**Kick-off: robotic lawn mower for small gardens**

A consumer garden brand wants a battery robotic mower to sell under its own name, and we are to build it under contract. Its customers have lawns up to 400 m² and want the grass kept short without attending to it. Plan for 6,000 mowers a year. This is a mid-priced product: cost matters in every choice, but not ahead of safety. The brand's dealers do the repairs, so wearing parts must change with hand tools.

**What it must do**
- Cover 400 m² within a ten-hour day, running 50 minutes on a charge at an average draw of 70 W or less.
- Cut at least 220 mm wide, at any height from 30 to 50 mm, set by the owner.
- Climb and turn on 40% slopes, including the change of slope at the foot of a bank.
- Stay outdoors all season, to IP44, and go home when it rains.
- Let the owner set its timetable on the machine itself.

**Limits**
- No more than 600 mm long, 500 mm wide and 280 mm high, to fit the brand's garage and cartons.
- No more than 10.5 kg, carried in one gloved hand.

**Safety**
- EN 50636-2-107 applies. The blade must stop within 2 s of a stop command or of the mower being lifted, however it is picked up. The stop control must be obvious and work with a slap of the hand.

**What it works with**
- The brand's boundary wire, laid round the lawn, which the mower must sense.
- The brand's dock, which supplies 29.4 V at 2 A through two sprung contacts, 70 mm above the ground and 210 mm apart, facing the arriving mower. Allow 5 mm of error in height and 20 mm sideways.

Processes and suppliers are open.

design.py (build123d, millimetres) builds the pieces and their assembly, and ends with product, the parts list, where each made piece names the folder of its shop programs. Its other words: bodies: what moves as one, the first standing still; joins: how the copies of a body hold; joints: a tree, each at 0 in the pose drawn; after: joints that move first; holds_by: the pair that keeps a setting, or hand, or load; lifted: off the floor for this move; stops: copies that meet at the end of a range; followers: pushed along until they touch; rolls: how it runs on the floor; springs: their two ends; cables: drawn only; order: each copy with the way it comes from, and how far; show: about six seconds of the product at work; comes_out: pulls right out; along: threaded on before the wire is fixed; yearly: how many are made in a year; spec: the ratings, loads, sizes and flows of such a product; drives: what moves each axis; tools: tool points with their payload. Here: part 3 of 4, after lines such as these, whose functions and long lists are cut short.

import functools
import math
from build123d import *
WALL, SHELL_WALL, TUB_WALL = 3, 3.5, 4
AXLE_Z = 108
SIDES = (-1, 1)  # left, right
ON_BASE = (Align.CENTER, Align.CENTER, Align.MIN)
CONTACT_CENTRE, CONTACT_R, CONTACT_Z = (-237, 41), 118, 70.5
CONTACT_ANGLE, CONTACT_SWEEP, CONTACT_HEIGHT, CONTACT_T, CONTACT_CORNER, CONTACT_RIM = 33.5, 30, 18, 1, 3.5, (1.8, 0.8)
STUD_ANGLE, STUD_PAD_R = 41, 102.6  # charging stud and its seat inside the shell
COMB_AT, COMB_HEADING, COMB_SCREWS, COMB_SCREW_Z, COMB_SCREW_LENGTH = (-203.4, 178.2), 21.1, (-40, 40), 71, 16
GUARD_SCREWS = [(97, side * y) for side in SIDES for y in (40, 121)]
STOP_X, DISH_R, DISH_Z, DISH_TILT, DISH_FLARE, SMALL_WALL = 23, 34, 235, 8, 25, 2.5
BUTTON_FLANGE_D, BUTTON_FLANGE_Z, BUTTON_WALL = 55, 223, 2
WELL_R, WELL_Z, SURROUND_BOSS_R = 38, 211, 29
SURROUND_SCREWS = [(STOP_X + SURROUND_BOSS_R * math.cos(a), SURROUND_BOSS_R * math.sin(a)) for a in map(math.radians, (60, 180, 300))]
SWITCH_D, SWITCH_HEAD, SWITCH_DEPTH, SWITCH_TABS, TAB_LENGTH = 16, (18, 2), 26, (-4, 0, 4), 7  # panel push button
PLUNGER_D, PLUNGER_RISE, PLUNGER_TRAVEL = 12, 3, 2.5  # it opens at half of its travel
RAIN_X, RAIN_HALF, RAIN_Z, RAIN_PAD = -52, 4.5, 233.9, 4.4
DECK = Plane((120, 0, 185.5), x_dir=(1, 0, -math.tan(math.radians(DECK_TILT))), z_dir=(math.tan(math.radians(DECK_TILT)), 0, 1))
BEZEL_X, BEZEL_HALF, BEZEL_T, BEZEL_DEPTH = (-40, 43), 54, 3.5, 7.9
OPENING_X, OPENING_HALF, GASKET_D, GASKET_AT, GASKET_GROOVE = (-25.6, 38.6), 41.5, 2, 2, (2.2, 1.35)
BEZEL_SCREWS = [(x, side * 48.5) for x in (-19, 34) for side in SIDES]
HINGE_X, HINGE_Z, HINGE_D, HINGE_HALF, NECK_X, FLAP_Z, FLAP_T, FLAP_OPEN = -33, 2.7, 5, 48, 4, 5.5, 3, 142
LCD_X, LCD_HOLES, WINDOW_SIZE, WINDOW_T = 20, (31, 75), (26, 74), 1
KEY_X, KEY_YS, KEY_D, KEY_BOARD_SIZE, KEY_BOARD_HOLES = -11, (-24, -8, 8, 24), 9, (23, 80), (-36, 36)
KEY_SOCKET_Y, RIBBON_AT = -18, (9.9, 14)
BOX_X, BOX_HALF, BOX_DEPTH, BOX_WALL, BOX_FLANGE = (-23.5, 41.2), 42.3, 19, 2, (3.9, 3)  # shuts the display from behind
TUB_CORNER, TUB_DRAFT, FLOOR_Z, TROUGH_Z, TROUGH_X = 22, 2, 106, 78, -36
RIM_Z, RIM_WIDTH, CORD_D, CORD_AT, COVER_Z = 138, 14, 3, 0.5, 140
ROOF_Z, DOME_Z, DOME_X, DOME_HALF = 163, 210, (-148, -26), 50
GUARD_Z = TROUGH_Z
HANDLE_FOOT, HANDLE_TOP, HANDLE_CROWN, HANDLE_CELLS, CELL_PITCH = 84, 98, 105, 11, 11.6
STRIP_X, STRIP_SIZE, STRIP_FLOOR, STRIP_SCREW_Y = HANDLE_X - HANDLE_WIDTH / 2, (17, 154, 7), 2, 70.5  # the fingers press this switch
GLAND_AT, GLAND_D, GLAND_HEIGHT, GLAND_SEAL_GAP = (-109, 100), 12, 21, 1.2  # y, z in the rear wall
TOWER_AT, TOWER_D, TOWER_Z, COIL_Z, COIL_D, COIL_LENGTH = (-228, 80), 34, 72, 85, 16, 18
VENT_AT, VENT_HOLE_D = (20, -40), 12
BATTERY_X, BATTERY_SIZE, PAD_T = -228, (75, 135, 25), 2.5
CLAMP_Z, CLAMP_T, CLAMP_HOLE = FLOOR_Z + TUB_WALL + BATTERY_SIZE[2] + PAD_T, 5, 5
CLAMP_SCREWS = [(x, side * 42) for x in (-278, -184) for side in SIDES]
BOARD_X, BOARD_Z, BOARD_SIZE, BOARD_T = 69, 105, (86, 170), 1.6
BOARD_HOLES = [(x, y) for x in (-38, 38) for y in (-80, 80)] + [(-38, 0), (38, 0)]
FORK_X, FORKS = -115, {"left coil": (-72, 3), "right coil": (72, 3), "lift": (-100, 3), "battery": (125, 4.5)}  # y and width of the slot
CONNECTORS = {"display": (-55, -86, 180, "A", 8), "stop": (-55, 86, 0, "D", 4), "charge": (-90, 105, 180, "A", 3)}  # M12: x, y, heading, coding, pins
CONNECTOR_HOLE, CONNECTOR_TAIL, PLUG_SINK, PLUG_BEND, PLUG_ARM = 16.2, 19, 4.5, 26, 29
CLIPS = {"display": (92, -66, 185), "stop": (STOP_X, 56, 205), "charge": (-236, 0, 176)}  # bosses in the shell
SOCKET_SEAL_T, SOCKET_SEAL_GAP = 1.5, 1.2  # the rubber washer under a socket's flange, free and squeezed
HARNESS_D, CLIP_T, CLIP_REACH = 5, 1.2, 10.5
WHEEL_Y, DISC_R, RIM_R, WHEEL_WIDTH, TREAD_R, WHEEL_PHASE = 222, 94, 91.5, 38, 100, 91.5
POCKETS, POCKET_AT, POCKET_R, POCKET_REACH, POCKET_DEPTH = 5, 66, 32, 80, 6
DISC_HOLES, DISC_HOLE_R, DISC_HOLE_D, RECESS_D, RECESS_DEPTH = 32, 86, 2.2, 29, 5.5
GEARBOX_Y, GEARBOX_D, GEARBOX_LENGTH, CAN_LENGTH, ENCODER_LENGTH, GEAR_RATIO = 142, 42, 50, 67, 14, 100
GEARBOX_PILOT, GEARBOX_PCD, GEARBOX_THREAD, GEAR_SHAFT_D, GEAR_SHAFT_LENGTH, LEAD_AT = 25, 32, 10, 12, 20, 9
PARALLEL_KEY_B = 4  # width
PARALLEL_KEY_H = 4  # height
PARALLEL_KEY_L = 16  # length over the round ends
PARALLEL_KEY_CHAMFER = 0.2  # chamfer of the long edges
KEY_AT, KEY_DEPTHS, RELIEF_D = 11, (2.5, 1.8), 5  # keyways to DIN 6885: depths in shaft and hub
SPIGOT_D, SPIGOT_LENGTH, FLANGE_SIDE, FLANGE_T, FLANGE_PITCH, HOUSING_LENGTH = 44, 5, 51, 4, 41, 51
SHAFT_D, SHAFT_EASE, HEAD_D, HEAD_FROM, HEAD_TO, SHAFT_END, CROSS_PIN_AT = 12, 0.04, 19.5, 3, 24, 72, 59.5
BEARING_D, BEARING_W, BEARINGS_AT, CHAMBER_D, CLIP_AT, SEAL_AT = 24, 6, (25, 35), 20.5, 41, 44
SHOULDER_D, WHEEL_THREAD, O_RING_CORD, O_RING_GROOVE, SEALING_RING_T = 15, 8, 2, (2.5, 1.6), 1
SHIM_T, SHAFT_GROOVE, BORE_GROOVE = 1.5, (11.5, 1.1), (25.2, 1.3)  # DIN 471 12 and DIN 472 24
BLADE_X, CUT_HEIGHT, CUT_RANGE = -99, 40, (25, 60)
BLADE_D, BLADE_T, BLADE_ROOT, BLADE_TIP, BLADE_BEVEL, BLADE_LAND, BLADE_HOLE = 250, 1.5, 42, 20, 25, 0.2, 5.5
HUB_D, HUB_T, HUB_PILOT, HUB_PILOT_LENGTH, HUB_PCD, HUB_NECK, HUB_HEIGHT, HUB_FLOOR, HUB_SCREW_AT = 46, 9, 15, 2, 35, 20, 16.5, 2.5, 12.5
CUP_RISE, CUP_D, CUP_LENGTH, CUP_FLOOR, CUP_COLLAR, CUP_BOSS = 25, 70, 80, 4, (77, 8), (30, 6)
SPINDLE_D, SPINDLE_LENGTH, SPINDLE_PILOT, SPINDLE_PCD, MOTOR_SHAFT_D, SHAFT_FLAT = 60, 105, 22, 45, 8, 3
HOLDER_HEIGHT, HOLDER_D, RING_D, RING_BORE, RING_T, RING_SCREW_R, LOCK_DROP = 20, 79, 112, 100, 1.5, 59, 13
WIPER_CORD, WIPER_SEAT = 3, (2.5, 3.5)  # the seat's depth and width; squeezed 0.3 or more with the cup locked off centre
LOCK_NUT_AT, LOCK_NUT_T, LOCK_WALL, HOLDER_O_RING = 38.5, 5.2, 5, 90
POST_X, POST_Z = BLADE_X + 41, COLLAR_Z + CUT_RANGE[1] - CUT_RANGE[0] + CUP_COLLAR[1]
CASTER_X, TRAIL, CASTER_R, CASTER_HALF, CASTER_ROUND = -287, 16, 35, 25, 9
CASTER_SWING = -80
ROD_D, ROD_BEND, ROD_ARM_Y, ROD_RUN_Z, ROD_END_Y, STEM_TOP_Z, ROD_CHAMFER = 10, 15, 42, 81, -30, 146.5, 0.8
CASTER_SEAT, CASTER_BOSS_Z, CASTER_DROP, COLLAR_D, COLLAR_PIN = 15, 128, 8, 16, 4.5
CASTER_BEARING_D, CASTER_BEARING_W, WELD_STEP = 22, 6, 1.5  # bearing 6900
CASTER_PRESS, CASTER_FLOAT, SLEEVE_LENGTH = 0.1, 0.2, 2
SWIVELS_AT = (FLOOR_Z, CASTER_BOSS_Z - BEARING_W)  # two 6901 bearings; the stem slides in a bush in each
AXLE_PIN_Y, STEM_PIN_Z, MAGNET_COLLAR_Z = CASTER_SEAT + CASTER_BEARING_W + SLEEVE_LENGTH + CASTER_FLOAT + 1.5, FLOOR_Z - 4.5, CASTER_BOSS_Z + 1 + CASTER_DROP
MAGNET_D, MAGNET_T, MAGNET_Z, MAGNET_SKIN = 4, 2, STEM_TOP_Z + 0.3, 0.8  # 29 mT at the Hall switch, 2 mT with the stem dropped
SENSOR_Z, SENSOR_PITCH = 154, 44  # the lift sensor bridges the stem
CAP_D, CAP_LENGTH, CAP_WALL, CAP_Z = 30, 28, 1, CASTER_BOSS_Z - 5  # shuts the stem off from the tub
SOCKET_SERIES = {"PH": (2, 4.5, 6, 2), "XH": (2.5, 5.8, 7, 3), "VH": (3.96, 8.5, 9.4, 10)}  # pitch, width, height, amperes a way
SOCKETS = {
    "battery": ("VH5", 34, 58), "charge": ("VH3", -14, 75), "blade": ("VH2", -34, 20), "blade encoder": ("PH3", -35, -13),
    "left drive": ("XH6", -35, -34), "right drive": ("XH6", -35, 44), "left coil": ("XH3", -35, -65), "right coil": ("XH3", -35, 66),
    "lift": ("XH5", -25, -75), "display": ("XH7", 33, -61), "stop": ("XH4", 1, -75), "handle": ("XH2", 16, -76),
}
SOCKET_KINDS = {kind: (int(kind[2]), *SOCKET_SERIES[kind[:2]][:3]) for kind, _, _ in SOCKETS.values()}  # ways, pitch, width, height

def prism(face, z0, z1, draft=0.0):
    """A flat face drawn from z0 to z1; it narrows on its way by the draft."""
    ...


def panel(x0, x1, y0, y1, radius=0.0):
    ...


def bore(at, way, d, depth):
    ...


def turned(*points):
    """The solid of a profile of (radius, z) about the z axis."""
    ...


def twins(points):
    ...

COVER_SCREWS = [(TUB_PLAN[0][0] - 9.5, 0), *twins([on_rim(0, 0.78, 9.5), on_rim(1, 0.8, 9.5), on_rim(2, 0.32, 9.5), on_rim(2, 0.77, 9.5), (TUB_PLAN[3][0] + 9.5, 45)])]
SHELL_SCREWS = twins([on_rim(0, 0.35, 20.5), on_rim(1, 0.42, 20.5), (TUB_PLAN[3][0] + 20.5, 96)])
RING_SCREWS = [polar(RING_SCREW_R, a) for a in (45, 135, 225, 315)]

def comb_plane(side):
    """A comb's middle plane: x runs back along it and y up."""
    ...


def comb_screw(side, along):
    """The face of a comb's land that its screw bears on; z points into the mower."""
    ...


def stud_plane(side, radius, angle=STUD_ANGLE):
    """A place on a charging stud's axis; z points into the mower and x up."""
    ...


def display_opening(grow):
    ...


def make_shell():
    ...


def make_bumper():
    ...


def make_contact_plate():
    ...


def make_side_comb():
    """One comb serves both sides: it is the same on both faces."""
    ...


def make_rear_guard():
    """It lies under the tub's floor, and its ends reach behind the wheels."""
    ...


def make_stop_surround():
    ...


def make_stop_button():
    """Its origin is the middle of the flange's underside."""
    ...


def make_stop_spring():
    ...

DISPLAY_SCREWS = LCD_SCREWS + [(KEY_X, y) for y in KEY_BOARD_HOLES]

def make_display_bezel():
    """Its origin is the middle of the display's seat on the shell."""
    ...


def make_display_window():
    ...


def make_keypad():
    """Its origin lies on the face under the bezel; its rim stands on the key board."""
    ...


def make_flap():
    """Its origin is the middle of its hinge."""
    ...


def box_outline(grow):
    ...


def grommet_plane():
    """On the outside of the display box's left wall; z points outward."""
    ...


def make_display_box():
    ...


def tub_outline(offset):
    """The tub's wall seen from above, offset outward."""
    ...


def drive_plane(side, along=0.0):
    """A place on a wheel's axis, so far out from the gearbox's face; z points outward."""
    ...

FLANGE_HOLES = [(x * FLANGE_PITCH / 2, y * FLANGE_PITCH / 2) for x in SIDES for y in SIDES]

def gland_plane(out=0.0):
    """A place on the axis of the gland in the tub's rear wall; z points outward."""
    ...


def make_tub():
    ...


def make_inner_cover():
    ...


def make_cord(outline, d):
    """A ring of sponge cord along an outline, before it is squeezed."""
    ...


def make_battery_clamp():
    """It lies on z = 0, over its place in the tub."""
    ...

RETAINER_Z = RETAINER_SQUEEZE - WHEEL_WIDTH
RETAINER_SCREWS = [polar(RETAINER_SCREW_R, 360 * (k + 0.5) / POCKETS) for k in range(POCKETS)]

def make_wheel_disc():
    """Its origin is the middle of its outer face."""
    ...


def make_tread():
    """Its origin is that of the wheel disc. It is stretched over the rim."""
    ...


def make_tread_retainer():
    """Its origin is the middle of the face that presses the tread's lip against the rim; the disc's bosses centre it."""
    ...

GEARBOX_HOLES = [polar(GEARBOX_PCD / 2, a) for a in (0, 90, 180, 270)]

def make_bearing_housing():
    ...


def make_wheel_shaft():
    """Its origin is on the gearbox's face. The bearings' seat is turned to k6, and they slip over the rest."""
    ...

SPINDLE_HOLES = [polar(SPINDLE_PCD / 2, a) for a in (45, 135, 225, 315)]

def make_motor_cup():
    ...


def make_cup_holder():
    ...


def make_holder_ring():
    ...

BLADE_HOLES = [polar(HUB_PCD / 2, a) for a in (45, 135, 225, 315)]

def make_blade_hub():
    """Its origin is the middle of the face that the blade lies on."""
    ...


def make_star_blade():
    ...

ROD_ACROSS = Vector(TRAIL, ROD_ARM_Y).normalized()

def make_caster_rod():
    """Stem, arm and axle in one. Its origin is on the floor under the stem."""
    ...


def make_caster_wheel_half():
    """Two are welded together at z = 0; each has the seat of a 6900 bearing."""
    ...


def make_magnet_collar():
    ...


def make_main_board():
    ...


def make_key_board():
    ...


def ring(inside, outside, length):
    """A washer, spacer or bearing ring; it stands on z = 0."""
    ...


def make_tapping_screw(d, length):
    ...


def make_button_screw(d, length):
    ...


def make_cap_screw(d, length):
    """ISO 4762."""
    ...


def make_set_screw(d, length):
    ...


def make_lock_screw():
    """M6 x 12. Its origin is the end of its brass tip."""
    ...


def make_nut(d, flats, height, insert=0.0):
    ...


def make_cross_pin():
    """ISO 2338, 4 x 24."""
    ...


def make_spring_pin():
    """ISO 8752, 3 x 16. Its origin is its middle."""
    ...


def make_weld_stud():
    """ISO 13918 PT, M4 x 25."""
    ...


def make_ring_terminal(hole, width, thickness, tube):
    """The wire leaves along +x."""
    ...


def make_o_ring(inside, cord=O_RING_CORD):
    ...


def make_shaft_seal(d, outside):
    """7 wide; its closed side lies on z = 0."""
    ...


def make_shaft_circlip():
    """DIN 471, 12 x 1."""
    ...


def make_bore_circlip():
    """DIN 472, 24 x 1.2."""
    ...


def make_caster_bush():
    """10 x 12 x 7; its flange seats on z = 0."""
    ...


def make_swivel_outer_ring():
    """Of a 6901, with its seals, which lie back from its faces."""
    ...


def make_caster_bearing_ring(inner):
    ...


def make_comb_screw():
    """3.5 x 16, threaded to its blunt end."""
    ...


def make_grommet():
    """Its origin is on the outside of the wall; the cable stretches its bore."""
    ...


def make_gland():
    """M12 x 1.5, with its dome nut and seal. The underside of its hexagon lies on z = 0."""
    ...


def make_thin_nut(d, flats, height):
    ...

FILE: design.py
def make_handle_strip():
    """Its origin is the middle of its back; its lead leaves the left end."""
    width, length, height = STRIP_SIZE
    with BuildPart() as strip:
        add(prism(panel(-width / 2, width / 2, -length / 2, length / 2, 6), 0, -height))
        fillet(strip.edges().group_by(Axis.Z)[0], 4)
        for side in SIDES:
            add([bore((0, side * STRIP_SCREW_Y, 0), (0, 0, -1), 3.2, height), bore((0, side * STRIP_SCREW_Y, -STRIP_FLOOR), (0, 0, -1), 7, height)], mode=Mode.SUBTRACT)
    return strip.part


def make_vent():
    """A rubber plug with a membrane, which lets air through and keeps water out."""
    barb = [(VENT_HOLE_D / 2 + r, z) for r, z in ((0, 0), (0, -WALL), (0.7, -WALL), (-0.8, -WALL - 4))]
    with BuildPart() as vent:
        add(turned((0, 4), (8, 4), (8, 0), *barb, (3.5, -WALL - 4), (3.5, 3), (0, 3)))
        fillet(vent.edges().group_by(Axis.Z)[-1], 1)
    return vent.part


def make_panel_socket():
    """M12, in an M16 x 1.5 body. The underside of its flange lies on z = 0."""
    with BuildPart() as body:
        add(turned((0, -CONNECTOR_TAIL), (3.5, -CONNECTOR_TAIL), (3.5, -15), (8, -15), (8, 0), (10, 0), (10, 3.6), (9.6, 4), (6, 4), (6, -5), (4.2, -5), (4.2, 3.5), (0, 3.5)))
    return body.part


def make_cable_plug():
    """M12, angled. Its origin is the front of its threaded ring; the cable leaves along +x."""
    with BuildPart() as plug:
        add(turned((0, 9), (4.35, 9), (4.35, 0), (5.6, 0), (6, 0.4), (6, 8.5), (10, 8.5), (10, 14), (9.5, 14), (9.5, PLUG_BEND + 9.5), (0, PLUG_BEND + 9.5)))
        fillet(plug.edges().group_by(Axis.Z)[-1], 3)
        add(bore((0, 0, PLUG_BEND), (1, 0, 0), 17.4, PLUG_ARM))
    return plug.part


def make_cable_clip():
    """Its origin is on the screw's axis, on the face that it is screwed to; the cable runs along y."""
    r = HARNESS_D / 2 + CLIP_T
    with BuildPart() as clip:
        with BuildSketch(Plane.XZ):
            with Locations((CLIP_REACH, r)):
                Circle(r)
            with Locations((-5, 0)):
                Rectangle(CLIP_REACH + 5, 2 * CLIP_T, align=Align.MIN)
            with Locations((CLIP_REACH, r)):
                Circle(HARNESS_D / 2, mode=Mode.SUBTRACT)
        extrude(amount=5, both=True)
        Cylinder(2.2, 10, mode=Mode.SUBTRACT)
    return clip.part


def make_stem_cap():
    with BuildPart() as cap:
        Cylinder(CAP_D / 2 + CAP_WALL, CAP_LENGTH + CAP_WALL, align=ON_BASE)
        fillet(cap.edges().group_by(Axis.Z)[-1], CAP_WALL)
        Cylinder(CAP_D / 2, CAP_LENGTH, align=ON_BASE, mode=Mode.SUBTRACT)
    return cap.part


def make_magnet():
    with BuildPart() as magnet:
        Cylinder(MAGNET_D / 2, MAGNET_T, align=ON_BASE)
        chamfer(magnet.edges().filter_by(GeomType.CIRCLE), 0.15)
    return magnet.part


def make_gearbox():
    with BuildPart() as box:
        add(bore((0, 0, 0), (0, 0, -1), GEARBOX_D, GEARBOX_LENGTH))
        chamfer(box.edges().filter_by(GeomType.CIRCLE), 0.4)
        Cylinder(GEARBOX_PILOT / 2, 2.5, align=ON_BASE)
        add([bore((x, y, 0), (0, 0, -1), 4, GEARBOX_THREAD) for x, y in GEARBOX_HOLES], mode=Mode.SUBTRACT)
        Cylinder(GEAR_SHAFT_D / 2 + 0.1, 16, mode=Mode.SUBTRACT)
        add(bore((0, 0, -8), (0, 0, 1), GEAR_SHAFT_D + 4.2, 3.05), mode=Mode.SUBTRACT)
    return box.part


ENCODER_END = -GEARBOX_LENGTH - CAN_LENGTH - ENCODER_LENGTH


def make_wheel_motor():
    with BuildPart() as motor:
        add(bore((0, 0, -GEARBOX_LENGTH), (0, 0, -1), GEARBOX_D - 0.2, CAN_LENGTH))
        fillet(motor.edges().group_by(Axis.Z)[0], 1.2)
        add(bore((0, 0, ENCODER_END), (0, 0, 1), 34, ENCODER_LENGTH))  # encoder under its cap
        add(bore((0, LEAD_AT, ENCODER_END), (0, 0, -1), 8, 2))  # the six-core lead leaves along the axis, and runs inside the tub to the main board
    return motor.part


def make_parallel_key_key():
    with BuildPart() as key:
        with BuildSketch():
            SlotOverall(PARALLEL_KEY_L, PARALLEL_KEY_B)
        extrude(amount=PARALLEL_KEY_H)
        chamfer(key.faces().sort_by(Axis.Z)[0].edges() + key.faces().sort_by(Axis.Z)[-1].edges(), PARALLEL_KEY_CHAMFER)
    return key.part


KEY_SEAT = Plane((GEAR_SHAFT_D / 2 - KEY_DEPTHS[0], 0, KEY_AT), x_dir=(0, 0, 1), z_dir=(1, 0, 0))


def make_gearbox_shaft():
    with BuildPart() as shaft:
        add([bore((0, 0, -8), (0, 0, 1), GEAR_SHAFT_D, 8 + GEAR_SHAFT_LENGTH), bore((0, 0, -8), (0, 0, 1), GEAR_SHAFT_D + 4, 3)])  # its collar lies behind the gearbox's bearing
        chamfer(shaft.edges().group_by(Axis.Z)[-1], 0.4)
        with BuildSketch(KEY_SEAT):
            SlotOverall(PARALLEL_KEY_L, PARALLEL_KEY_B - 0.02)  # P9: the key is tight in it
        extrude(amount=PARALLEL_KEY_H, mode=Mode.SUBTRACT)
    return shaft.part


SPINDLE_SHAFT = CUP_RISE + CUP_FLOOR - BLADE_T - HUB_FLOOR
SPINDLE_OUTLET, OUTLET_ANGLE = 9 - SPINDLE_LENGTH, 40


def make_blade_motor():
    """Its shaft points to +z."""
    with BuildPart() as motor:
        add(bore((0, 0, 0), (0, 0, -1), SPINDLE_D, SPINDLE_LENGTH))
        fillet(motor.edges().group_by(Axis.Z)[0], 3)
        Cylinder(SPINDLE_PILOT / 2 - 0.02, 2.5, align=ON_BASE)
        with Locations(Rot(0, 0, -OUTLET_ANGLE) * Pos(SPINDLE_D / 2, 0, SPINDLE_OUTLET)):
            Box(3, 14, 8)  # outlet of the power and encoder leads
        add([bore((x, y, 0), (0, 0, -1), 5, 8) for x, y in SPINDLE_HOLES], mode=Mode.SUBTRACT)
        Cylinder(MOTOR_SHAFT_D / 2 + 0.1, 40, mode=Mode.SUBTRACT)
    return motor.part


def make_blade_motor_shaft():
    """With a flat toward +x."""
    with BuildPart() as shaft:
        add(bore((0, 0, -20), (0, 0, 1), MOTOR_SHAFT_D, 20 + SPINDLE_SHAFT))
        chamfer(shaft.edges().group_by(Axis.Z)[-1], 0.4)
        with Locations((SHAFT_FLAT, 0, SPINDLE_SHAFT)):
            Box(2, MOTOR_SHAFT_D, 14, align=(Align.MIN, Align.CENTER, Align.MAX), mode=Mode.SUBTRACT)
        add(bore((0, 0, SPINDLE_SHAFT), (0, 0, -1), 4, 9), mode=Mode.SUBTRACT)  # M4
    return shaft.part


def make_battery():
    with BuildPart() as pack:
        Box(*BATTERY_SIZE, align=ON_BASE)
        fillet(pack.edges(), 3)
    return pack.part


def make_battery_pad():
    """4 thick before the clamp squeezes it."""
    with BuildPart() as pad:
        Box(66, 34, PAD_T, align=ON_BASE)
    return pad.part


def make_wire_coil():
    r = COIL_D / 2
    with BuildPart() as coil:
        add(turned((1.6, 0), (r, 0), (r, 3), (r - 0.8, 3), (r - 0.8, COIL_LENGTH - 3), (r, COIL_LENGTH - 3), (r, COIL_LENGTH), (1.6, COIL_LENGTH)))
    return coil.part


def make_lift_sensor():
    """Its origin lies between its screws, under the board."""
    with BuildPart() as sensor:
        with BuildSketch():
            RectangleRounded(12, SENSOR_PITCH + 8, 1.5)
            with GridLocations(0, SENSOR_PITCH, 1, 2):
                Circle(1.6, mode=Mode.SUBTRACT)
        extrude(amount=BOARD_T)
        add(prism(panel(-1.5, 1.5, -2, 2), 0, -1.4))  # Hall switch
        add(prism(panel(1, 6, -4, 4), BOARD_T, BOARD_T + 3.2))  # outlet of the lead
    return sensor.part


def make_stop_switch():
    """The underside of its head lies on z = 0."""
    r, (head, high) = SWITCH_D / 2, SWITCH_HEAD
    with BuildPart() as case:
        add(turned((0, -SWITCH_DEPTH), (r - 1, -SWITCH_DEPTH), (r - 1, -15), (r, -15), (r, 0), (head / 2, 0), (head / 2, high - 0.8), (head / 2 - 0.8, high), (0, high)))
        add(bore((0, 0, high), (0, 0, -1), PLUNGER_D + 0.2, 2 * PLUNGER_TRAVEL + 0.1), mode=Mode.SUBTRACT)
        add([prism(panel(x - 0.25, x + 0.25, -1.4, 1.4), -SWITCH_DEPTH, -SWITCH_DEPTH - TAB_LENGTH) for x in SWITCH_TABS])
    return case.part


def make_stop_switch_plunger():
    with BuildPart() as plunger:
        add(bore((0, 0, SWITCH_HEAD[1] - PLUNGER_TRAVEL), (0, 0, 1), PLUNGER_D, PLUNGER_TRAVEL + PLUNGER_RISE))
        fillet(plunger.edges().group_by(Axis.Z)[-1], 0.25)
    return plunger.part


def make_display_module():
    """Its origin is the middle of its board's front face."""
    with BuildPart() as module:
        with BuildSketch():
            Rectangle(36, 80)
            with GridLocations(*LCD_HOLES, 2, 2):
                Circle(1.25, mode=Mode.SUBTRACT)
        extrude(amount=-BOARD_T)
        Box(24.3, 71.3, 7.6, align=ON_BASE)
        add(prism(panel(-8, 8, -32.25, 32.25), 7.6, 7.1), mode=Mode.SUBTRACT)
        add(prism(panel(-10, 10, -28, 28), -BOARD_T, -3.6))  # controller chips
    return module.part


def socket_size(kind):
    """Width, length and height of a socket; its row of pins runs along y."""
    ways, pitch, width, height = SOCKET_KINDS[kind]
    return width, (ways - 1) * pitch + 4.9, height


def plug_body(kind, top, tight=0.0):
    width, length, _ = socket_size(kind)
    width += tight
    return [prism(panel(0.9 - width / 2, width / 2 - 0.9, 0.9 - length / 2, length / 2 - 0.9), 2, top), prism(panel(-width / 2 - 0.1, 0, -0.6, 0.6), 2, top)]


def make_socket(kind):
    with BuildPart() as header:
        Box(*socket_size(kind), align=ON_BASE)
        add(plug_body(kind, 20), mode=Mode.SUBTRACT)  # keyed by a slot
    return header.part


def plug_top(kind):
    return 1.4 * socket_size(kind)[2]


def make_plug(kind):
    """Its origin is that of its socket."""
    with BuildPart() as plug:
        add(plug_body(kind, plug_top(kind), 0.05))
    return plug.part


# Places
DOWN = Rot(180, 0, 0)
ALONG_X = Rot(0, 90, 0)
AXLES = [drive_plane(side).location for side in SIDES]
WHEELS = [axle * Rot(0, 0, WHEEL_PHASE) for axle in AXLES]
DISCS = [wheel * Pos(0, 0, WHEEL_Y - GEARBOX_Y) for wheel in WHEELS]
CUP = Pos(BLADE_X, 0, CUT_HEIGHT + CUP_RISE)
SPINDLE = CUP * Pos(0, 0, CUP_FLOOR) * DOWN
HUB = Pos(BLADE_X, 0, CUT_HEIGHT + BLADE_T)
HOLDER = Pos(BLADE_X, 0, FLOOR_Z)
CASTER = Pos(CASTER_X, 0) * Rot(0, 0, CASTER_SWING)
CASTER_AXLE = CASTER * Plane((TRAIL, 0, CASTER_R), x_dir=(1, 0, 0), z_dir=(0, 1, 0)).location
STEM_PINS = [CASTER * Plane((0, 0, z), z_dir=ROD_ACROSS).location for z in (STEM_PIN_Z, MAGNET_COLLAR_Z + COLLAR_PIN)]
BOARD_TOP = Pos(BOARD_X, 0, BOARD_Z + BOARD_T)
PANEL = DECK.location
BOX = PANEL * Pos(0, 0, -SHELL_WALL)
SWITCH = Pos(STOP_X, 0, WELL_Z)
STRIP = Pos(STRIP_X, 0, HANDLE_FOOT)
BOARD_BACK = -BEZEL_DEPTH - BOARD_T
KEY_SOCKET = PANEL * Plane((KEY_X, KEY_SOCKET_Y, BOARD_BACK - socket_size("XH6")[0] / 2), x_dir=(0, 0, 1), z_dir=(0, -1, 0)).location
STUD_SEATS = [stud_plane(side, STUD_PAD_R).location for side in SIDES]
RAIN_SEATS = [Pos(RAIN_X, side * RAIN_HALF, RAIN_Z - RAIN_PAD) * DOWN for side in SIDES]
COMB_SEATS = [comb_screw(side, along).location for side in SIDES for along in COMB_SCREWS]

CONNECTOR_SEATS = {name: Pos(x, y, ROOF_Z + SOCKET_SEAL_GAP) * Rot(0, 0, turn) for name, (x, y, turn, _, _) in CONNECTORS.items()}
CLIP_SEATS = {name: Pos(at) * DOWN for name, at in CLIPS.items()}


def sockets_of(kind):
    return [BOARD_TOP * Pos(x, y) for k, x, y in SOCKETS.values() if k == kind]


if __name__ == "__main__":
    tapping_16, tapping_13, tapping_small, board_screw = (make_tapping_screw(*size) for size in ((4.2, 16), (4.2, 13), (3.5, 13), (2.9, 9.5)))
    nut_m3, nut_m4, set_screw, spring_pin = make_nut(3, 5.5, 2.4, 1.6), make_nut(4, 7, 3.2), make_set_screw(5, 6), make_spring_pin()
    gearbox, wheel_motor, gearbox_shaft, gearbox_screw = make_gearbox(), make_wheel_motor(), make_gearbox_shaft(), make_cap_screw(4, 60)
    housing, wheel_shaft, wheel_disc, tread = make_bearing_housing(), make_wheel_shaft(), make_wheel_disc(), make_tread()
    contact_plate, side_comb, wheel_half, bush = make_contact_plate(), make_side_comb(), make_caster_wheel_half(), make_caster_bush()
    retainer, blunt_screw = make_tread_retainer(), make_comb_screw()
    display_screw, coil, panel_socket, cable_plug = make_tapping_screw(2.2, 6.5), make_wire_coil(), make_panel_socket(), make_cable_plug()
    assembly = Compound(children=[
        Location() * make_tub(),  # Tub-1
        Location() * make_inner_cover(),  # Inner cover-1
        Pos(0, 0, RIM_Z + CORD_D / 2) * make_cord(tub_outline(CORD_AT), CORD_D),  # Sealing cord-1
        *[Pos(x, y, COVER_Z + WALL) * tapping_16 for x, y in COVER_SCREWS],  # Cover screw
        CONNECTOR_SEATS["display"] * panel_socket,  # Display panel socket-1
        CONNECTOR_SEATS["stop"] * panel_socket,  # Stop panel socket-1
        CONNECTOR_SEATS["charge"] * panel_socket,  # Charge panel socket-1
        *[seat * Pos(0, 0, -SOCKET_SEAL_GAP) * ring(16, 20, SOCKET_SEAL_T) for seat in CONNECTOR_SEATS.values()],  # Socket gasket
        *[seat * Pos(0, 0, -SOCKET_SEAL_GAP - WALL - 3) * make_thin_nut(16, 19, 3) for seat in CONNECTOR_SEATS.values()],  # Panel nut
        CONNECTOR_SEATS["display"] * Pos(0, 0, -PLUG_SINK) * cable_plug,  # Display cable plug-1
        CONNECTOR_SEATS["stop"] * Pos(0, 0, -PLUG_SINK) * cable_plug,  # Stop cable plug-1
        CONNECTOR_SEATS["charge"] * Pos(0, 0, -PLUG_SINK) * cable_plug,  # Charge cable plug-1
        Pos(*VENT_AT, ROOF_Z) * make_vent(),  # Vent-1
        STRIP * make_handle_strip(),  # Handle strip-1
        *[STRIP * Pos(0, side * STRIP_SCREW_Y, -STRIP_FLOOR) * DOWN * board_screw for side in SIDES],  # Strip screw
        gland_plane(GLAND_SEAL_GAP).location * make_gland(),  # Gland-1
        gland_plane().location * ring(GLAND_D, 16, SOCKET_SEAL_T),  # Gland gasket-1
        gland_plane(-TUB_WALL - 5).location * make_thin_nut(GLAND_D, 18, 5),  # Gland nut-1
        Location() * make_rear_guard(),  # Rear guard-1
        *[Pos(x, y, GUARD_Z - WALL) * DOWN * tapping_16 for x, y in GUARD_SCREWS],  # Guard screw
        *[Pos(x, y, COIL_Z) * coil for x, y in twins([TOWER_AT])],  # Wire coil
        *[Pos(x, y, COIL_Z + COIL_LENGTH) * make_tapping_screw(2.9, 25) for x, y in twins([TOWER_AT])],  # Coil screw
        Pos(CASTER_X, 0, SENSOR_Z) * make_lift_sensor(),  # Lift sensor-1
        *[Pos(CASTER_X, side * SENSOR_PITCH / 2, SENSOR_Z + BOARD_T) * board_screw for side in SIDES],  # Sensor screw
        Pos(BATTERY_X, 0, FLOOR_Z + TUB_WALL) * make_battery(),  # Battery-1
        Pos(BATTERY_X, 0, CLAMP_Z - PAD_T) * make_battery_pad(),  # Battery pad-1
        Pos(0, 0, CLAMP_Z) * make_battery_clamp(),  # Battery clamp-1
        *[Pos(x, y, CLAMP_Z + CLAMP_T) * tapping_16 for x, y in CLAMP_SCREWS],  # Clamp screw
        Pos(BOARD_X, 0, BOARD_Z) * make_main_board(),  # Main board-1
        *[BOARD_TOP * Pos(x, y) * board_screw for x, y in BOARD_HOLES],  # Board screw
        *[place * make_socket("PH3") for place in sockets_of("PH3")],  # Socket PH3
        *[place * make_socket("XH2") for place in sockets_of("XH2")],  # Socket XH2
        *[place * make_socket("XH3") for place in sockets_of("XH3")],  # Socket XH3
        *[place * make_socket("XH4") for place in sockets_of("XH4")],  # Socket XH4
        *[place * make_socket("XH5") for place in sockets_of("XH5")],  # Socket XH5
        *[place * make_socket("XH6") for place in [*sockets_of("XH6"), KEY_SOCKET]],  # Socket XH6
        *[place * make_socket("XH7") for place in sockets_of("XH7")],  # Socket XH7
        *[place * make_socket("VH2") for place in sockets_of("VH2")],  # Socket VH2
        *[place * make_socket("VH3") for place in sockets_of("VH3")],  # Socket VH3
        *[place * make_socket("VH5") for place in sockets_of("VH5")],  # Socket VH5
        *[place * make_plug("PH3") for place in sockets_of("PH3")],  # Plug PH3
        *[place * make_plug("XH2") for place in sockets_of("XH2")],  # Plug XH2
        *[place * make_plug("XH3") for place in sockets_of("XH3")],  # Plug XH3
        *[place * make_plug("XH4") for place in sockets_of("XH4")],  # Plug XH4
        *[place * make_plug("XH5") for place in sockets_of("XH5")],  # Plug XH5
        *[place * make_plug("XH6") for place in [*sockets_of("XH6"), KEY_SOCKET]],  # Plug XH6
        *[place * make_plug("XH7") for place in sockets_of("XH7")],  # Plug XH7
        *[place * make_plug("VH2") for place in sockets_of("VH2")],  # Plug VH2
        *[place * make_plug("VH3") for place in sockets_of("VH3")],  # Plug VH3
        *[place * make_plug("VH5") for place in sockets_of("VH5")],  # Plug VH5
        *[axle * gearbox for axle in AXLES],  # Gearbox
        *[axle * Rot(0, 0, 90 * side) * wheel_motor for axle, side in zip(AXLES, SIDES)],  # Wheel motor
        *[wheel * gearbox_shaft for wheel in WHEELS],  # Gearbox shaft
        *[axle * housing for axle in AXLES],  # Bearing housing
        *[axle * Pos(x, y, HOUSING_LENGTH) * ring(4.2, 7.9, SEALING_RING_T) for axle in AXLES for x, y in GEARBOX_HOLES],  # Gearbox sealing ring
        *[axle * Pos(x, y, HOUSING_LENGTH + SEALING_RING_T) * gearbox_screw for axle in AXLES for x, y in GEARBOX_HOLES],  # Gearbox screw
        *[axle * Pos(x, y, SPIGOT_LENGTH + FLANGE_T) * tapping_13 for axle in AXLES for x, y in FLANGE_HOLES],  # Flange screw
        *[axle * Pos(0, 0, SPIGOT_LENGTH - O_RING_GROOVE[1] / 2) * make_o_ring(SPIGOT_D) for axle in AXLES],  # Flange O-ring
        *[wheel * wheel_shaft for wheel in WHEELS],  # Wheel shaft
        *[wheel * KEY_SEAT.location * make_parallel_key_key() for wheel in WHEELS],  # Gearbox key
        *[axle * Pos(0, 0, z) * ring(SHAFT_D, 15.8, BEARING_W) for axle in AXLES for z in BEARINGS_AT],  # Wheel bearing inner ring
        *[axle * Pos(0, 0, z) * ring(16.4, BEARING_D, BEARING_W) for axle in AXLES for z in BEARINGS_AT],  # Wheel bearing outer ring
        *[axle * Pos(0, 0, BEARINGS_AT[0] + BEARING_W) * ring(SHAFT_D + 0.1, 15, BEARINGS_AT[1] - BEARINGS_AT[0] - BEARING_W) for axle in AXLES],  # Bearing spacer
        *[axle * Pos(0, 0, CLIP_AT) * ring(SHAFT_D + 0.1, 15, SHIM_T) for axle in AXLES],  # Support ring
        *[axle * Pos(0, 0, CLIP_AT + SHIM_T) * make_shaft_circlip() for axle in AXLES],  # Shaft circlip
        *[axle * Pos(0, 0, CLIP_AT) * make_bore_circlip() for axle in AXLES],  # Bore circlip
        *[axle * Pos(0, 0, SEAL_AT + 7) * DOWN * make_shaft_seal(SHAFT_D, BEARING_D) for axle in AXLES],  # Wheel seal
        *[wheel * Pos(-12, 0, CROSS_PIN_AT) * ALONG_X * make_cross_pin() for wheel in WHEELS],  # Cross pin
        *[disc * wheel_disc for disc in DISCS],  # Wheel disc
        *[disc * tread for disc in DISCS],  # Tread
        *[disc * Pos(0, 0, RETAINER_Z) * retainer for disc in DISCS],  # Tread retainer
        *[disc * Pos(x, y, RETAINER_Z - WALL) * DOWN * tapping_13 for disc in DISCS for x, y in RETAINER_SCREWS],  # Retainer screw
        *[disc * Pos(0, 0, -RECESS_DEPTH) * ring(6.4, 18, 1.6) for disc in DISCS],  # Wheel washer
        *[disc * Pos(0, 0, 1.6 - RECESS_DEPTH) * make_cap_screw(6, 10) for disc in DISCS],  # Wheel screw
        CUP * make_motor_cup(),  # Motor cup-1
        SPINDLE * make_blade_motor(),  # Blade motor-1
        SPINDLE * make_blade_motor_shaft(),  # Blade motor shaft-1
        *[CUP * Pos(x, y) * DOWN * ring(5.2, 8.9, SEALING_RING_T) for x, y in SPINDLE_HOLES],  # Motor sealing ring
        *[CUP * Pos(x, y, -SEALING_RING_T) * DOWN * make_button_screw(5, 12) for x, y in SPINDLE_HOLES],  # Motor screw
        CUP * Pos(0, 0, -CUP_BOSS[1]) * make_shaft_seal(MOTOR_SHAFT_D, SPINDLE_PILOT),  # Blade seal-1
        Pos(POST_X, 0, POST_Z) * ring(4.3, 16, 1.2),  # Stop washer-1
        Pos(POST_X, 0, POST_Z + 1.2) * tapping_16,  # Post screw-1
        HOLDER * make_cup_holder(),  # Cup holder-1
        HOLDER * Pos(0, 0, -WIPER_SEAT[1] / 2) * make_o_ring(CUP_D, WIPER_CORD),  # Cup wiper-1
        HOLDER * Pos(0, 0, -O_RING_GROOVE[1] / 2) * make_o_ring(HOLDER_O_RING),  # Holder O-ring-1
        HOLDER * Pos(0, 0, -WALL - RING_T) * make_holder_ring(),  # Holder ring-1
        *[HOLDER * Pos(x, y, -WALL - RING_T) * DOWN * tapping_16 for x, y in RING_SCREWS],  # Ring screw
        HOLDER * Pos(0.05 - CUP_D / 2, 0, -LOCK_DROP) * Rot(0, -90, 0) * make_lock_screw(),  # Height lock screw-1
        HOLDER * Pos(-LOCK_NUT_AT - 0.15, 0, -LOCK_DROP) * Rot(0, -90, 0) * make_nut(6, 10, LOCK_NUT_T),  # Height lock nut-1
        HUB * make_blade_hub(),  # Blade hub-1
        HUB * Pos(SHAFT_FLAT + 6, 0, HUB_SCREW_AT) * ALONG_X * set_screw,  # Hub set screw-1
        HUB * Pos(0, 0, -HUB_PILOT_LENGTH) * DOWN * make_button_screw(4, 12),  # Hub screw-1
        HUB * Pos(0, 0, -BLADE_T) * make_star_blade(),  # Star blade-1
        *[HUB * Pos(x, y, -BLADE_T) * DOWN * make_button_screw(5, 10) for x, y in BLADE_HOLES],  # Blade screw, thread lock
        *[Pos(CASTER_X, 0, z) * ring(SHAFT_D, 15.8, BEARING_W) for z in SWIVELS_AT],  # Swivel bearing inner ring
        *[Pos(CASTER_X, 0, z) * make_swivel_outer_ring() for z in SWIVELS_AT],  # Swivel bearing outer ring
        Pos(CASTER_X, 0, FLOOR_Z) * DOWN * bush,  # Caster bush-1
        Pos(CASTER_X, 0, CASTER_BOSS_Z) * bush,  # Caster bush-2
        CASTER * make_caster_rod(),  # Caster rod-1
        Pos(CASTER_X, 0, STEM_PIN_Z + 1.5) * ring(10.5, 20, 2),  # Thrust washer-1
        *[place * spring_pin for place in [*STEM_PINS, *(CASTER * Pos(TRAIL, y, CASTER_R) for y in (AXLE_PIN_Y, -AXLE_PIN_Y))]],  # Spring pin
        CASTER * Pos(0, 0, MAGNET_COLLAR_Z) * make_magnet_collar(),  # Magnet collar-1
        Pos(CASTER_X, 0, MAGNET_Z) * make_magnet(),  # Magnet-1
        Pos(CASTER_X, 0, CAP_Z) * make_stem_cap(),  # Stem cap-1
        *[CASTER_AXLE * turn * wheel_half for turn in (Rot(), DOWN)],  # Caster wheel half
        *[CASTER_AXLE * turn * Pos(0, 0, CASTER_SEAT) * make_caster_bearing_ring(True) for turn in (Rot(), DOWN)],  # Caster bearing inner ring
        *[CASTER_AXLE * turn * Pos(0, 0, CASTER_SEAT) * make_caster_bearing_ring(False) for turn in (Rot(), DOWN)],  # Caster bearing outer ring
        *[CASTER_AXLE * turn * Pos(0, 0, CASTER_SEAT + CASTER_BEARING_W) * ring(ROD_D + 0.2, 13, SLEEVE_LENGTH) for turn in (Rot(), DOWN)],  # Axle sleeve
        Location() * make_shell(),  # Shell-1
        *[Pos(x, y, RIM_Z - WALL) * DOWN * tapping_16 for x, y in SHELL_SCREWS],  # Shell screw
        Location() * make_bumper(),  # Bumper-1
        *[Pos(CONTACT_CENTRE[0], side * CONTACT_CENTRE[1], CONTACT_Z) * Rot(0, 0, 180 - side * CONTACT_ANGLE) * contact_plate for side in SIDES],  # Contact plate
        *[stud_plane(side, CONTACT_R - CONTACT_T).location * make_weld_stud() for side in SIDES],  # Contact stud
        *[seat * ring(4.3, 9, 0.8) for seat in STUD_SEATS],  # Stud washer
        *[seat * Pos(0, 0, z) * nut_m4 for z in (0.8, 5.6) for seat in STUD_SEATS],  # Stud nut
        *[seat * Pos(0, 0, 4) * make_ring_terminal(4.3, 8, 1.6, 4.2) for seat in STUD_SEATS],  # Charge terminal
        *[comb_plane(side).location * side_comb for side in SIDES],  # Side comb
        *[seat * blunt_screw for seat in COMB_SEATS],  # Comb screw
        Location() * make_stop_surround(),  # Stop surround-1
        *[Pos(x, y, WELL_Z - SHELL_WALL) * DOWN * tapping_small for x, y in SURROUND_SCREWS],  # Surround screw
        Pos(STOP_X, 0, BUTTON_FLANGE_Z) * make_stop_button(),  # Stop button-1
        Pos(STOP_X, 0, WELL_Z) * make_stop_spring(),  # Stop spring-1
        SWITCH * make_stop_switch(),  # Stop switch-1
        SWITCH * make_stop_switch_plunger(),  # Stop switch plunger-1
        SWITCH * Pos(0, 0, -SHELL_WALL - 3) * make_thin_nut(SWITCH_D, 18, 3),  # Switch nut-1
        *[seat * make_cable_clip() for seat in CLIP_SEATS.values()],  # Cable clip
        *[seat * Pos(0, 0, 2 * CLIP_T) * tapping_13 for seat in CLIP_SEATS.values()],  # Clip screw
        *[Pos(RAIN_X, side * RAIN_HALF, RAIN_Z) * make_button_screw(3, 10) for side in SIDES],  # Rain sensor stud
        *[seat * make_ring_terminal(3.2, 5.5, 0.8, 3) for seat in RAIN_SEATS],  # Rain terminal
        *[seat * Pos(0, 0, 0.8) * nut_m3 for seat in RAIN_SEATS],  # Rain nut
        PANEL * make_display_bezel(),  # Display bezel-1
        PANEL * Pos(0, 0, GASKET_D / 2) * make_cord(display_opening(GASKET_AT), GASKET_D),  # Bezel gasket-1
        PANEL * Pos(LCD_X, 0, BEZEL_T - WINDOW_T) * make_display_window(),  # Display window-1
        PANEL * Pos(KEY_X, 0) * make_keypad(),  # Keypad-1
        PANEL * Pos(LCD_X, 0, -BEZEL_DEPTH) * make_display_module(),  # Display module-1
        PANEL * Pos(KEY_X, 0, BOARD_BACK) * make_key_board(),  # Key board-1
        *[PANEL * Pos(x, y, BOARD_BACK) * DOWN * display_screw for x, y in DISPLAY_SCREWS],  # Display screw
        PANEL * Pos(HINGE_X, 0, HINGE_Z) * make_flap(),  # Flap-1
        BOX * make_display_box(),  # Display box-1
        BOX * Pos(0, 0, -GASKET_D / 2) * make_cord(box_outline(GASKET_AT), GASKET_D),  # Box gasket-1
        BOX * grommet_plane().location * make_grommet(),  # Grommet-1
        *[PANEL * Pos(x, y, BEZEL_T) * make_button_screw(3, 16) for x, y in BEZEL_SCREWS],  # Bezel screw
        *[BOX * Pos(x, y, -BOX_FLANGE[1]) * DOWN * nut_m3 for x, y in BEZEL_SCREWS],  # Bezel nut
    ])


def copies(name, count, first=1):
    return [f"{name}-{k}" for k in range(first, first + count)]


def xyz(v):
    return [round(c, 4) for c in Vector(v)]


def spot(place, *local):
    return xyz((place * Pos(*local)).position)


def heading(place, *local):
    return xyz((place * Pos(*local)).position - place.position)


def put(pieces, way=None, travel=40):
    return {"put": [pieces] if isinstance(pieces, str) else pieces, **({"from": xyz(way), "travel": travel} if way is not None else {})}


def made(folder, material, finish, **more):
    return {"folder": folder, "material": material, "finish": finish, **more}


def unit(name, material, finish, grams, **more):
    return {"bought": name, "material": material, "finish": finish, "grams": grams, **more}


def stainless(name):
    return {"bought": name, "finish": "stainless steel"}


def thread(d, start, end, male=False, pitch=None):
    return {"male": male, "d": d, "pitch": pitch or {4: 0.7, 5: 0.8, 6: 1, 12: 1, 16: 1.5}[d], "from": list(start), "to": list(end)}


UP, BELOW, AHEAD, BEHIND, LEFT, RIGHT = (0, 0, 1), (0, 0, -1), (-1, 0, 0), (1, 0, 0), (0, -1, 0), (0, 1, 0)
SOCKET_COUNT = {kind: len(sockets_of(kind)) for kind in SOCKET_KINDS}
BOARD_SOCKETS = [f"{kind}-{k + 1}" for kind, count in SOCKET_COUNT.items() for k in range(count)]
KEY_SOCKET_NAME = f"XH6-{SOCKET_COUNT['XH6'] + 1}"
GEAR_MOTOR = f"planetary gear motor 42 mm, brushed, 24 V, {GEAR_RATIO}:1, 60 rpm, 5 N m, 2.8 A, keyed shaft {GEAR_SHAFT_D}, with encoder and axial lead"
BLADE_MOTOR = "brushed dc motor 60 x 105, 24 V, 80 W, 3400 rpm, 0.22 N m, 4.2 A, two ball bearings, with encoder"
WHEEL_BEARING, CASTER_BEARING = "sealed ball bearing 6901 2RS, 12 x 24 x 6", "sealed ball bearing 6900 2RS, 10 x 22 x 6"
PUSH_BUTTON = "panel push button 16 mm, momentary, raised, 3 A, change-over contact, IP65"


def connector_units(name):
    """Socket and plug of one of the shell's cables; they differ from the others in coding or in pins, so that no plug fits another socket."""
    coding, pins = CONNECTORS[name][3:]
    rating = "30 V, 2 A" if pins == 8 else "250 V, 4 A"
    seat = [thread(16, (0, 0, -15), (0, 0, 0), True), thread(12, (0, 0, -5), (0, 0, 4))]
    return {
        f"{name.capitalize()} panel socket": unit(f"circular connector M12 {coding}, {pins} pins, panel, front mount, {rating}", "brass, nickel plated", "nickel", 21, threads=seat),
        f"{name.capitalize()} cable plug": unit(f"circular cable plug M12 {coding}, {pins} pins, angled, {rating}", "pa66", "black plastic", 23, threads=[thread(12, (0, 0, 0), (0, 0, 8.5), True)]),
    }


def retainer_screws(n):
    return copies("Retainer screw", POCKETS, POCKETS * (n - 1) + 1)


def wheel_body(n):
    names = ["Gearbox shaft", "Gearbox key", "Wheel shaft", "Bearing spacer", "Support ring", "Shaft circlip", "Cross pin", "Wheel disc", "Tread", "Tread retainer", "Wheel washer", "Wheel screw"]
    return [f"{name}-{n}" for name in names] + copies("Wheel bearing inner ring", 2, 2 * n - 1) + retainer_screws(n)


def drive_steps(n):
    """One wheel drive is built on the bench and slid into the tub from its side. Its presses are done before the gearbox is plugged in."""
    out, inward, radial = (0, SIDES[n - 1], 0), (0, -SIDES[n - 1], 0), heading(WHEELS[n - 1], 1, 0, 0)
    bearing = lambda k: put([f"Wheel bearing inner ring-{k}", f"Wheel bearing outer ring-{k}"], out, 55)
    shaft = [put(f"Wheel shaft-{n}"), bearing(2 * n - 1), put(f"Bearing spacer-{n}", out, 50), bearing(2 * n), put(f"Support ring-{n}", out), put(f"Shaft circlip-{n}", out)]
    motor = [put([f"Gearbox-{n}", f"Wheel motor-{n}", f"Gearbox shaft-{n}"]), put(f"Gearbox key-{n}", radial, 15)]
    steps = [
        put(f"Bearing housing-{n}"), {"group": f"shaft {n}", "steps": shaft}, put(f"@shaft {n}", out, 55), put(f"Bore circlip-{n}", out), put(f"Wheel seal-{n}", out),
        put(f"Cross pin-{n}", radial, 30), {"group": f"gear motor {n}", "steps": motor}, put(f"@gear motor {n}", inward, 30),
        put(copies("Gearbox sealing ring", 4, 4 * n - 3), out, 25), put(copies("Gearbox screw", 4, 4 * n - 3), out, 70), put(f"Flange O-ring-{n}", inward, 145),
    ]
    return [{"group": f"drive {n}", "steps": steps}, put(f"@drive {n}", out, 150), put(copies("Flange screw", 4, 4 * n - 3), out, 60)]


def wheel_steps(n):
    out, inward = (0, SIDES[n - 1], 0), (0, -SIDES[n - 1], 0)
    steps = [put(f"Wheel disc-{n}"), put(f"Tread-{n}", inward, 45), put(f"Tread retainer-{n}", inward, 15), put(retainer_screws(n), inward, 20)]
    return [{"group": f"wheel {n}", "steps": steps}, put(f"@wheel {n}", out, 50), put(f"Wheel washer-{n}", out, 15), put(f"Wheel screw-{n}", out, 20)]


def contact_steps(n):
    inward, outward = heading(STUD_SEATS[n - 1], 0, 0, 1), heading(STUD_SEATS[n - 1], 0, 0, -1)
    steps = [put(f"Contact plate-{n}"), put(f"Contact stud-{n}", inward, 10)]
    stack = [f"Stud washer-{n}", f"Stud nut-{n}", f"Charge terminal-{n}", f"Stud nut-{n + 2}"]
    return [{"group": f"contact {n}", "steps": steps}, put(f"@contact {n}", outward, 35), *(put(piece, inward, 20) for piece in stack)]


def comb_steps(n):
    inward = heading(COMB_SEATS[2 * n - 1], 0, 0, 1)
    return [put(f"Side comb-{n}", inward, 25), put(copies("Comb screw", 2, 2 * n - 1), inward, 25)]


def cable(d, colour, *points):
    """A point is a place on the frame with its direction, or a body's name ahead of them."""
    return {"d": d, "finish": f"{colour} rubber", "through": [[p[0] if len(p) == 3 else "frame", xyz(p[-2]), xyz(Vector(p[-1]).normalized())] for p in points]}


def from_plug(name, aside=0.0):
    kind, x, y = SOCKETS[name]
    return spot(BOARD_TOP, x, y + aside, plug_top(kind)), UP


def to_socket(name):
    """The way of a lead up to the solder ends of a panel socket."""
    x, y, z = spot(CONNECTOR_SEATS[name], 0, 0, -CONNECTOR_TAIL)
    return ((x + 13, y, z - 13), AHEAD), ((x, y, z), UP)


def from_cable_plug(name):
    return spot(CONNECTOR_SEATS[name], PLUG_ARM, 0, PLUG_BEND - PLUG_SINK), heading(CONNECTOR_SEATS[name], 1, 0, 0)


def in_clip(name, way, along=0.0, aside=0.0):
    return Vector(spot(CLIP_SEATS[name], CLIP_REACH + aside, 0, CLIP_T + HARNESS_D / 2)) + Vector(way) * along, way


def through_clip(name, way):
    return in_clip(name, way, -7), in_clip(name, way, 7)


def in_fork(name):
    y, d = FORKS[name]
    return (FORK_X, y, FLOOR_Z + TUB_WALL + d / 2 + 1), AHEAD


def from_blade_motor(aside):
    outlet = SPINDLE * Rot(0, 0, -OUTLET_ANGLE)
    return "carrier", spot(outlet, SPINDLE_D / 2 + 1.5, aside, SPINDLE_OUTLET), heading(outlet, -1, 0, 0)


def drive_lead(name, side, y):
    """From the board, down between the two wheel motors, to the end of one."""
    outlet = spot(AXLES[side > 0] * Rot(0, 0, 90 * side), 0, LEAD_AT, ENCODER_END - 2)
    return cable(4, "grey", from_plug(name), ((20, y, 143), (-1, -side, 0.2)), ((outlet[0], -side * 5, AXLE_Z + 16), BELOW), (outlet, (0, side, 0)))


def charge_lead(side):
    """One core of the charge cable, from its clip to a contact's stud."""
    lug = STUD_SEATS[side > 0] * Pos(14, 0, 6.15)
    turn = [((-243, 24, 170), AHEAD), ((-256, 0, 168), LEFT)] if side < 0 else []
    return cable(2.2, "red" if side > 0 else "black", in_clip("charge", RIGHT, 7, 1.1 * side), *turn, ((-258, side * 72, 167), (-0.5, side, -0.1)), ((-283, side * 102, 135), (-0.4, 0, -1)), (spot(lug), BELOW))


DECK_UP, DECK_DOWN = xyz(DECK.z_dir), xyz(-DECK.z_dir)
ARM_SIDE, FREE_SIDE, PIN_WAY = heading(CASTER_AXLE, 0, 0, 1), heading(CASTER_AXLE, 0, 0, -1), heading(STEM_PINS[0], 0, 0, 1)

product = {
    "name": "Robotic lawn mower",
    "yearly": 6000,
    "pieces": {
        "Tub": made("tub", "PP-GF30", "black plastic"),
        "Inner cover": made("inner_cover", "ABS", "dark grey plastic"),
        "Rear guard": made("rear_guard", "PP-GF30", "black plastic"),
        "Battery clamp": made("battery_clamp", "mild steel S235", "zinc steel"),
        "Main board": made("main_board", "FR4", "green plastic"),
        "Bearing housing": made("bearing_housing", "aluminium A380", "aluminium"),
        "Wheel shaft": made("wheel_shaft", "stainless steel 303", "stainless steel"),
        "Wheel disc": made("wheel_disc", "PP-GF30", "#b4b4b8 plastic"),
        "Tread": made("tread", "rubber EPDM", "black rubber"),
        "Tread retainer": made("tread_retainer", "PP-GF30", "black plastic"),
        "Motor cup": made("motor_cup", "aluminium A380", "aluminium"),
        "Cup holder": made("cup_holder", "PA6-GF30", "black plastic"),
        "Holder ring": made("holder_ring", "stainless steel 304", "stainless steel"),
        "Blade hub": made("blade_hub", "aluminium 6061-T6", "aluminium"),
        "Star blade": made("star_blade", "stainless spring steel 301", "stainless steel"),
        "Caster rod": made("caster_rod", "stainless steel 304", "stainless steel"),
        "Caster wheel half": made("caster_wheel_half", "PA6", "black plastic"),
        "Magnet collar": made("magnet_collar", "acetal (POM)", "white plastic"),
        "Shell": made("shell", "ASA", "#007a58 plastic"),
        "Bumper": made("bumper", "TPE", "#b0b0b4 plastic"),
        "Contact plate": made("contact_plate", "stainless steel 304", "stainless steel"),
        "Side comb": made("side_comb", "PP-GF30", "black plastic"),
        "Stop surround": made("stop_surround", "ASA", "black plastic"),
        "Stop button": made("stop_button", "ASA", "#d8392f plastic"),
        "Stop spring": made("stop_spring", "stainless steel 304", "stainless steel"),
        "Display bezel": made("display_bezel", "ASA", "black plastic"),
        "Display box": made("display_box", "ABS", "dark grey plastic"),
        "Display window": made("display_window", "PC", "clear"),
        "Keypad": made("keypad", "rubber EPDM", "grey rubber"),
        "Key board": made("key_board", "FR4", "green plastic"),
        "Flap": made("flap", "rubber EPDM", "black rubber"),
        "Gearbox": unit(GEAR_MOTOR, "steel and zinc", "steel", 350, threads=[thread(4, (x, y, 0), (x, y, -GEARBOX_THREAD)) for x, y in GEARBOX_HOLES]),
        "Wheel motor": unit(GEAR_MOTOR, "zinc steel", "grey zinc steel", 352),
        "Gearbox shaft": unit(GEAR_MOTOR, "steel C45", "steel", 24),
        "Gearbox key": unit("parallel key DIN6885 A 4 x 4 x 16, steel C45", "steel C45", "steel", 1.9),
        "Blade motor": unit(BLADE_MOTOR, "zinc steel", "black paint", 980, threads=[thread(5, (x, y, 0), (x, y, -8)) for x, y in SPINDLE_HOLES]),
        "Blade motor shaft": unit(BLADE_MOTOR, "stainless steel 420", "steel", 17, threads=[thread(4, (0, 0, SPINDLE_SHAFT), (0, 0, SPINDLE_SHAFT - 9))]),
        "Battery": unit("lithium-ion battery pack 25.9 V 2.5 Ah, 7 x 18650, 15 A, with protection board and thermistor", "PVC", "blue plastic", 390),
        "Battery pad": unit("self-adhesive foam pad 66 x 34 x 4", "foam", "dark grey foam", 1),
        "Wire coil": unit("ferrite drum coil 16 x 18, bore 3.2, 100 mH, with screened two-core lead", "ferrite", "black plastic", 15),
        "Lift sensor": unit("Hall switch module 52 x 12, 5 V, TLE4964-3M, on at 12.5 mT, off at 9.5 mT, with three-core lead", "FR4", "green plastic", 3),
        "Handle strip": unit("pressure-sensitive safety strip 154 x 17 x 7, closes at 10 N, 8k2 end resistor, IP67, with two-core lead", "rubber EPDM", "black rubber", 20),

        "Stop switch": unit(PUSH_BUTTON, "stainless steel 304", "stainless steel", 13.7, threads=[thread(SWITCH_D, (0, 0, 0), (0, 0, -15), True, 1)]),
        "Stop switch plunger": unit(PUSH_BUTTON, "stainless steel 304", "stainless steel", 2.3),
        "Switch nut": unit("locknut M16 x 1, 18 across flats, 3 thick, brass", "brass, nickel plated", "nickel", 2.4, threads=[thread(SWITCH_D, (0, 0, 0), (0, 0, 3), pitch=1)]),
        "Display module": unit("character LCD module 1602, 16 x 2, 80 x 36, 5 V", "FR4", "#7f9a3c plastic", 32),
        **{f"Socket {kind}": unit(f"JST {kind[:2]} board socket, {kind[2]} ways, {SOCKET_SERIES[kind[:2]][3]} A a way", "PA6", "white plastic", 0.6) for kind in SOCKET_KINDS},
        **{f"Plug {kind}": unit(f"JST {kind[:2]} keyed plug, {kind[2]} ways, with crimp contacts", "PA6", "white plastic", 0.6) for kind in SOCKET_KINDS},
        "Charge terminal": unit("bare ring terminal for 0.5 to 1.5 mm2, M4", "copper, tinned", "tin", 1.2),
        "Rain terminal": unit("bare ring terminal 0.5 mm2, M3", "copper, tinned", "tin", 0.4),
        "Contact stud": unit("weld stud M4 x 25, ISO 13918 PT, stainless A2", "stainless steel 304", "stainless steel", 2.6, threads=[thread(4, (0, 0, 2), (0, 0, 25), True)]),
        "Sealing cord": unit("sponge rubber cord 3 mm, EPDM, joined to a ring", "foam", "black rubber", 5),
        **{name: unit("sponge rubber cord 2 mm, EPDM, joined to a ring", "foam", "black rubber", 0.5) for name in ("Bezel gasket", "Box gasket")},
        "Grommet": unit("sealing grommet for an 8 mm hole, 2 mm wall, cable 5, EPDM, IP67", "rubber EPDM", "black rubber", 0.5, flexible=True),
        "Gland": unit("cable gland M12 x 1.5, long thread, cable 3.5 to 7 mm, nylon, IP68", "pa6", "black plastic", 4, threads=[thread(GLAND_D, (0, 0, 0), (0, 0, -12), True, 1.5)]),
        "Gland gasket": unit("flat rubber sealing washer 12 x 16 x 1.5, EPDM, for M12", "rubber EPDM", "black rubber", 0.15),
        "Gland nut": unit("locknut M12 x 1.5, 18 across flats, 5 thick, nylon", "pa6", "black plastic", 1, threads=[thread(GLAND_D, (0, 0, 0), (0, 0, 5), pitch=1.5)]),
        **{name: words for cable_name in CONNECTORS for name, words in connector_units(cable_name).items()},
        "Socket gasket": unit("flat rubber sealing washer 16 x 20 x 1.5, EPDM, for M16", "rubber EPDM", "black rubber", 0.2),
        "Panel nut": unit("locknut M16 x 1.5, 19 across flats, 3 thick, brass", "brass, nickel plated", "nickel", 2.8, threads=[thread(16, (0, 0, 0), (0, 0, 3))]),
        "Cable clip": unit("nylon P-clip 5 mm, 10 wide, M4, black", "pa6", "black plastic", 0.6, flexible=True),
        "Gearbox sealing ring": unit("flat sealing ring DIN 7603 4 x 8 x 1, aluminium, for M4", "aluminium", "aluminium", 0.1),
        "Motor sealing ring": unit("flat sealing ring DIN 7603 5 x 9 x 1, aluminium, for M5", "aluminium", "aluminium", 0.1),
        "Vent": unit("push-in membrane vent for a 12 mm hole, 3 mm panel, IP67", "rubber EPDM", "grey rubber", 1, flexible=True),
        "Stem cap": unit("rubber end cap 30 x 28, EPDM", "rubber EPDM", "black rubber", 4),
        "Wheel seal": unit("rotary shaft seal 12 x 24 x 7, type A, nbr", "rubber NBR", "black rubber", 4),
        "Blade seal": unit("rotary shaft seal 8 x 22 x 7, type A, fkm", "rubber FKM", "brown rubber", 4),
        "Flange O-ring": {"bought": "ORING 44x2"},
        "Holder O-ring": {"bought": "ORING 90x2"},
        "Cup wiper": {"bought": "ORING 70x3"},
        "Wheel bearing inner ring": unit(WHEEL_BEARING, "bearing steel", "steel", 3.5),
        "Wheel bearing outer ring": unit(WHEEL_BEARING, "bearing steel", "steel", 7.5),
        "Swivel bearing inner ring": unit(WHEEL_BEARING, "bearing steel", "steel", 3.5),
        "Swivel bearing outer ring": unit(WHEEL_BEARING, "bearing steel", "steel", 7.5),
        "Caster bearing inner ring": unit(CASTER_BEARING, "bearing steel", "steel", 3.5),
        "Caster bearing outer ring": unit(CASTER_BEARING, "bearing steel", "steel", 6),
        "Caster bush": unit("flanged plain bush 10 x 12 x 7, flange 18, plastic", "filled pa6 with solid lubricant", "dark grey plastic", 0.56),
        "Bearing spacer": unit("spacer ring 12 x 15 x 4, steel", "mild steel", "steel", 2),
        "Support ring": unit("support ring 12 x 15 x 1.5, steel", "spring steel", "steel", 0.7),
        "Axle sleeve": unit("spacer ring 10 x 13 x 2, stainless", "stainless steel 304", "stainless steel", 0.8),
        "Shaft circlip": unit("shaft circlip DIN 471 12 x 1, groove 11.5 x 1.1", "spring steel", "blackened steel", 0.5, flexible=True),
        "Bore circlip": unit("bore circlip DIN 472 24 x 1.2, groove 25.2 x 1.3", "spring steel", "blackened steel", 1.4, flexible=True),
        "Spring pin": unit("slotted spring pin ISO 8752 3 x 16, stainless", "stainless spring steel 301", "stainless steel", 0.53, flexible=True),
        "Wheel washer": unit("large washer ISO7093 M6, 18 x 1.6, stainless", "stainless steel 304", "stainless steel", 2.8),
        "Stop washer": unit("large or penny washer M4, 16 x 1.2, zinc steel", "mild steel", "zinc steel", 1.8),
        "Cross pin": {"bought": "ISO2338 4x24"},
        "Magnet": {"bought": "MAGNET 4x2"},
        "Thrust washer": stainless("ISO7089 M10"),
        "Stud washer": stainless("ISO7089 M4"),
        "Height lock nut": stainless("ISO4032 M6"),
        "Stud nut": stainless("ISO4032 M4"),
        **{name: stainless("ISO10511 M3") for name in ("Rain nut", "Bezel nut")},
        **{name: stainless("TAPPING 4.2x16") for name in ("Cover screw", "Guard screw", "Clamp screw", "Post screw", "Ring screw", "Shell screw")},
        **{name: stainless("TAPPING 4.2x13") for name in ("Flange screw", "Clip screw", "Retainer screw")},
        "Surround screw": stainless("TAPPING 3.5x13"),
        "Comb screw": unit("pan head thread-forming screw for plastics 3.5 x 16, blunt, stainless A2", "stainless steel 304", "stainless steel", 1.3, threads=[thread(3.5, (0, 0, 0), (0, 0, -COMB_SCREW_LENGTH), True, -1.6)]),
        "Strip screw": stainless("TAPPING 2.9x9.5"),
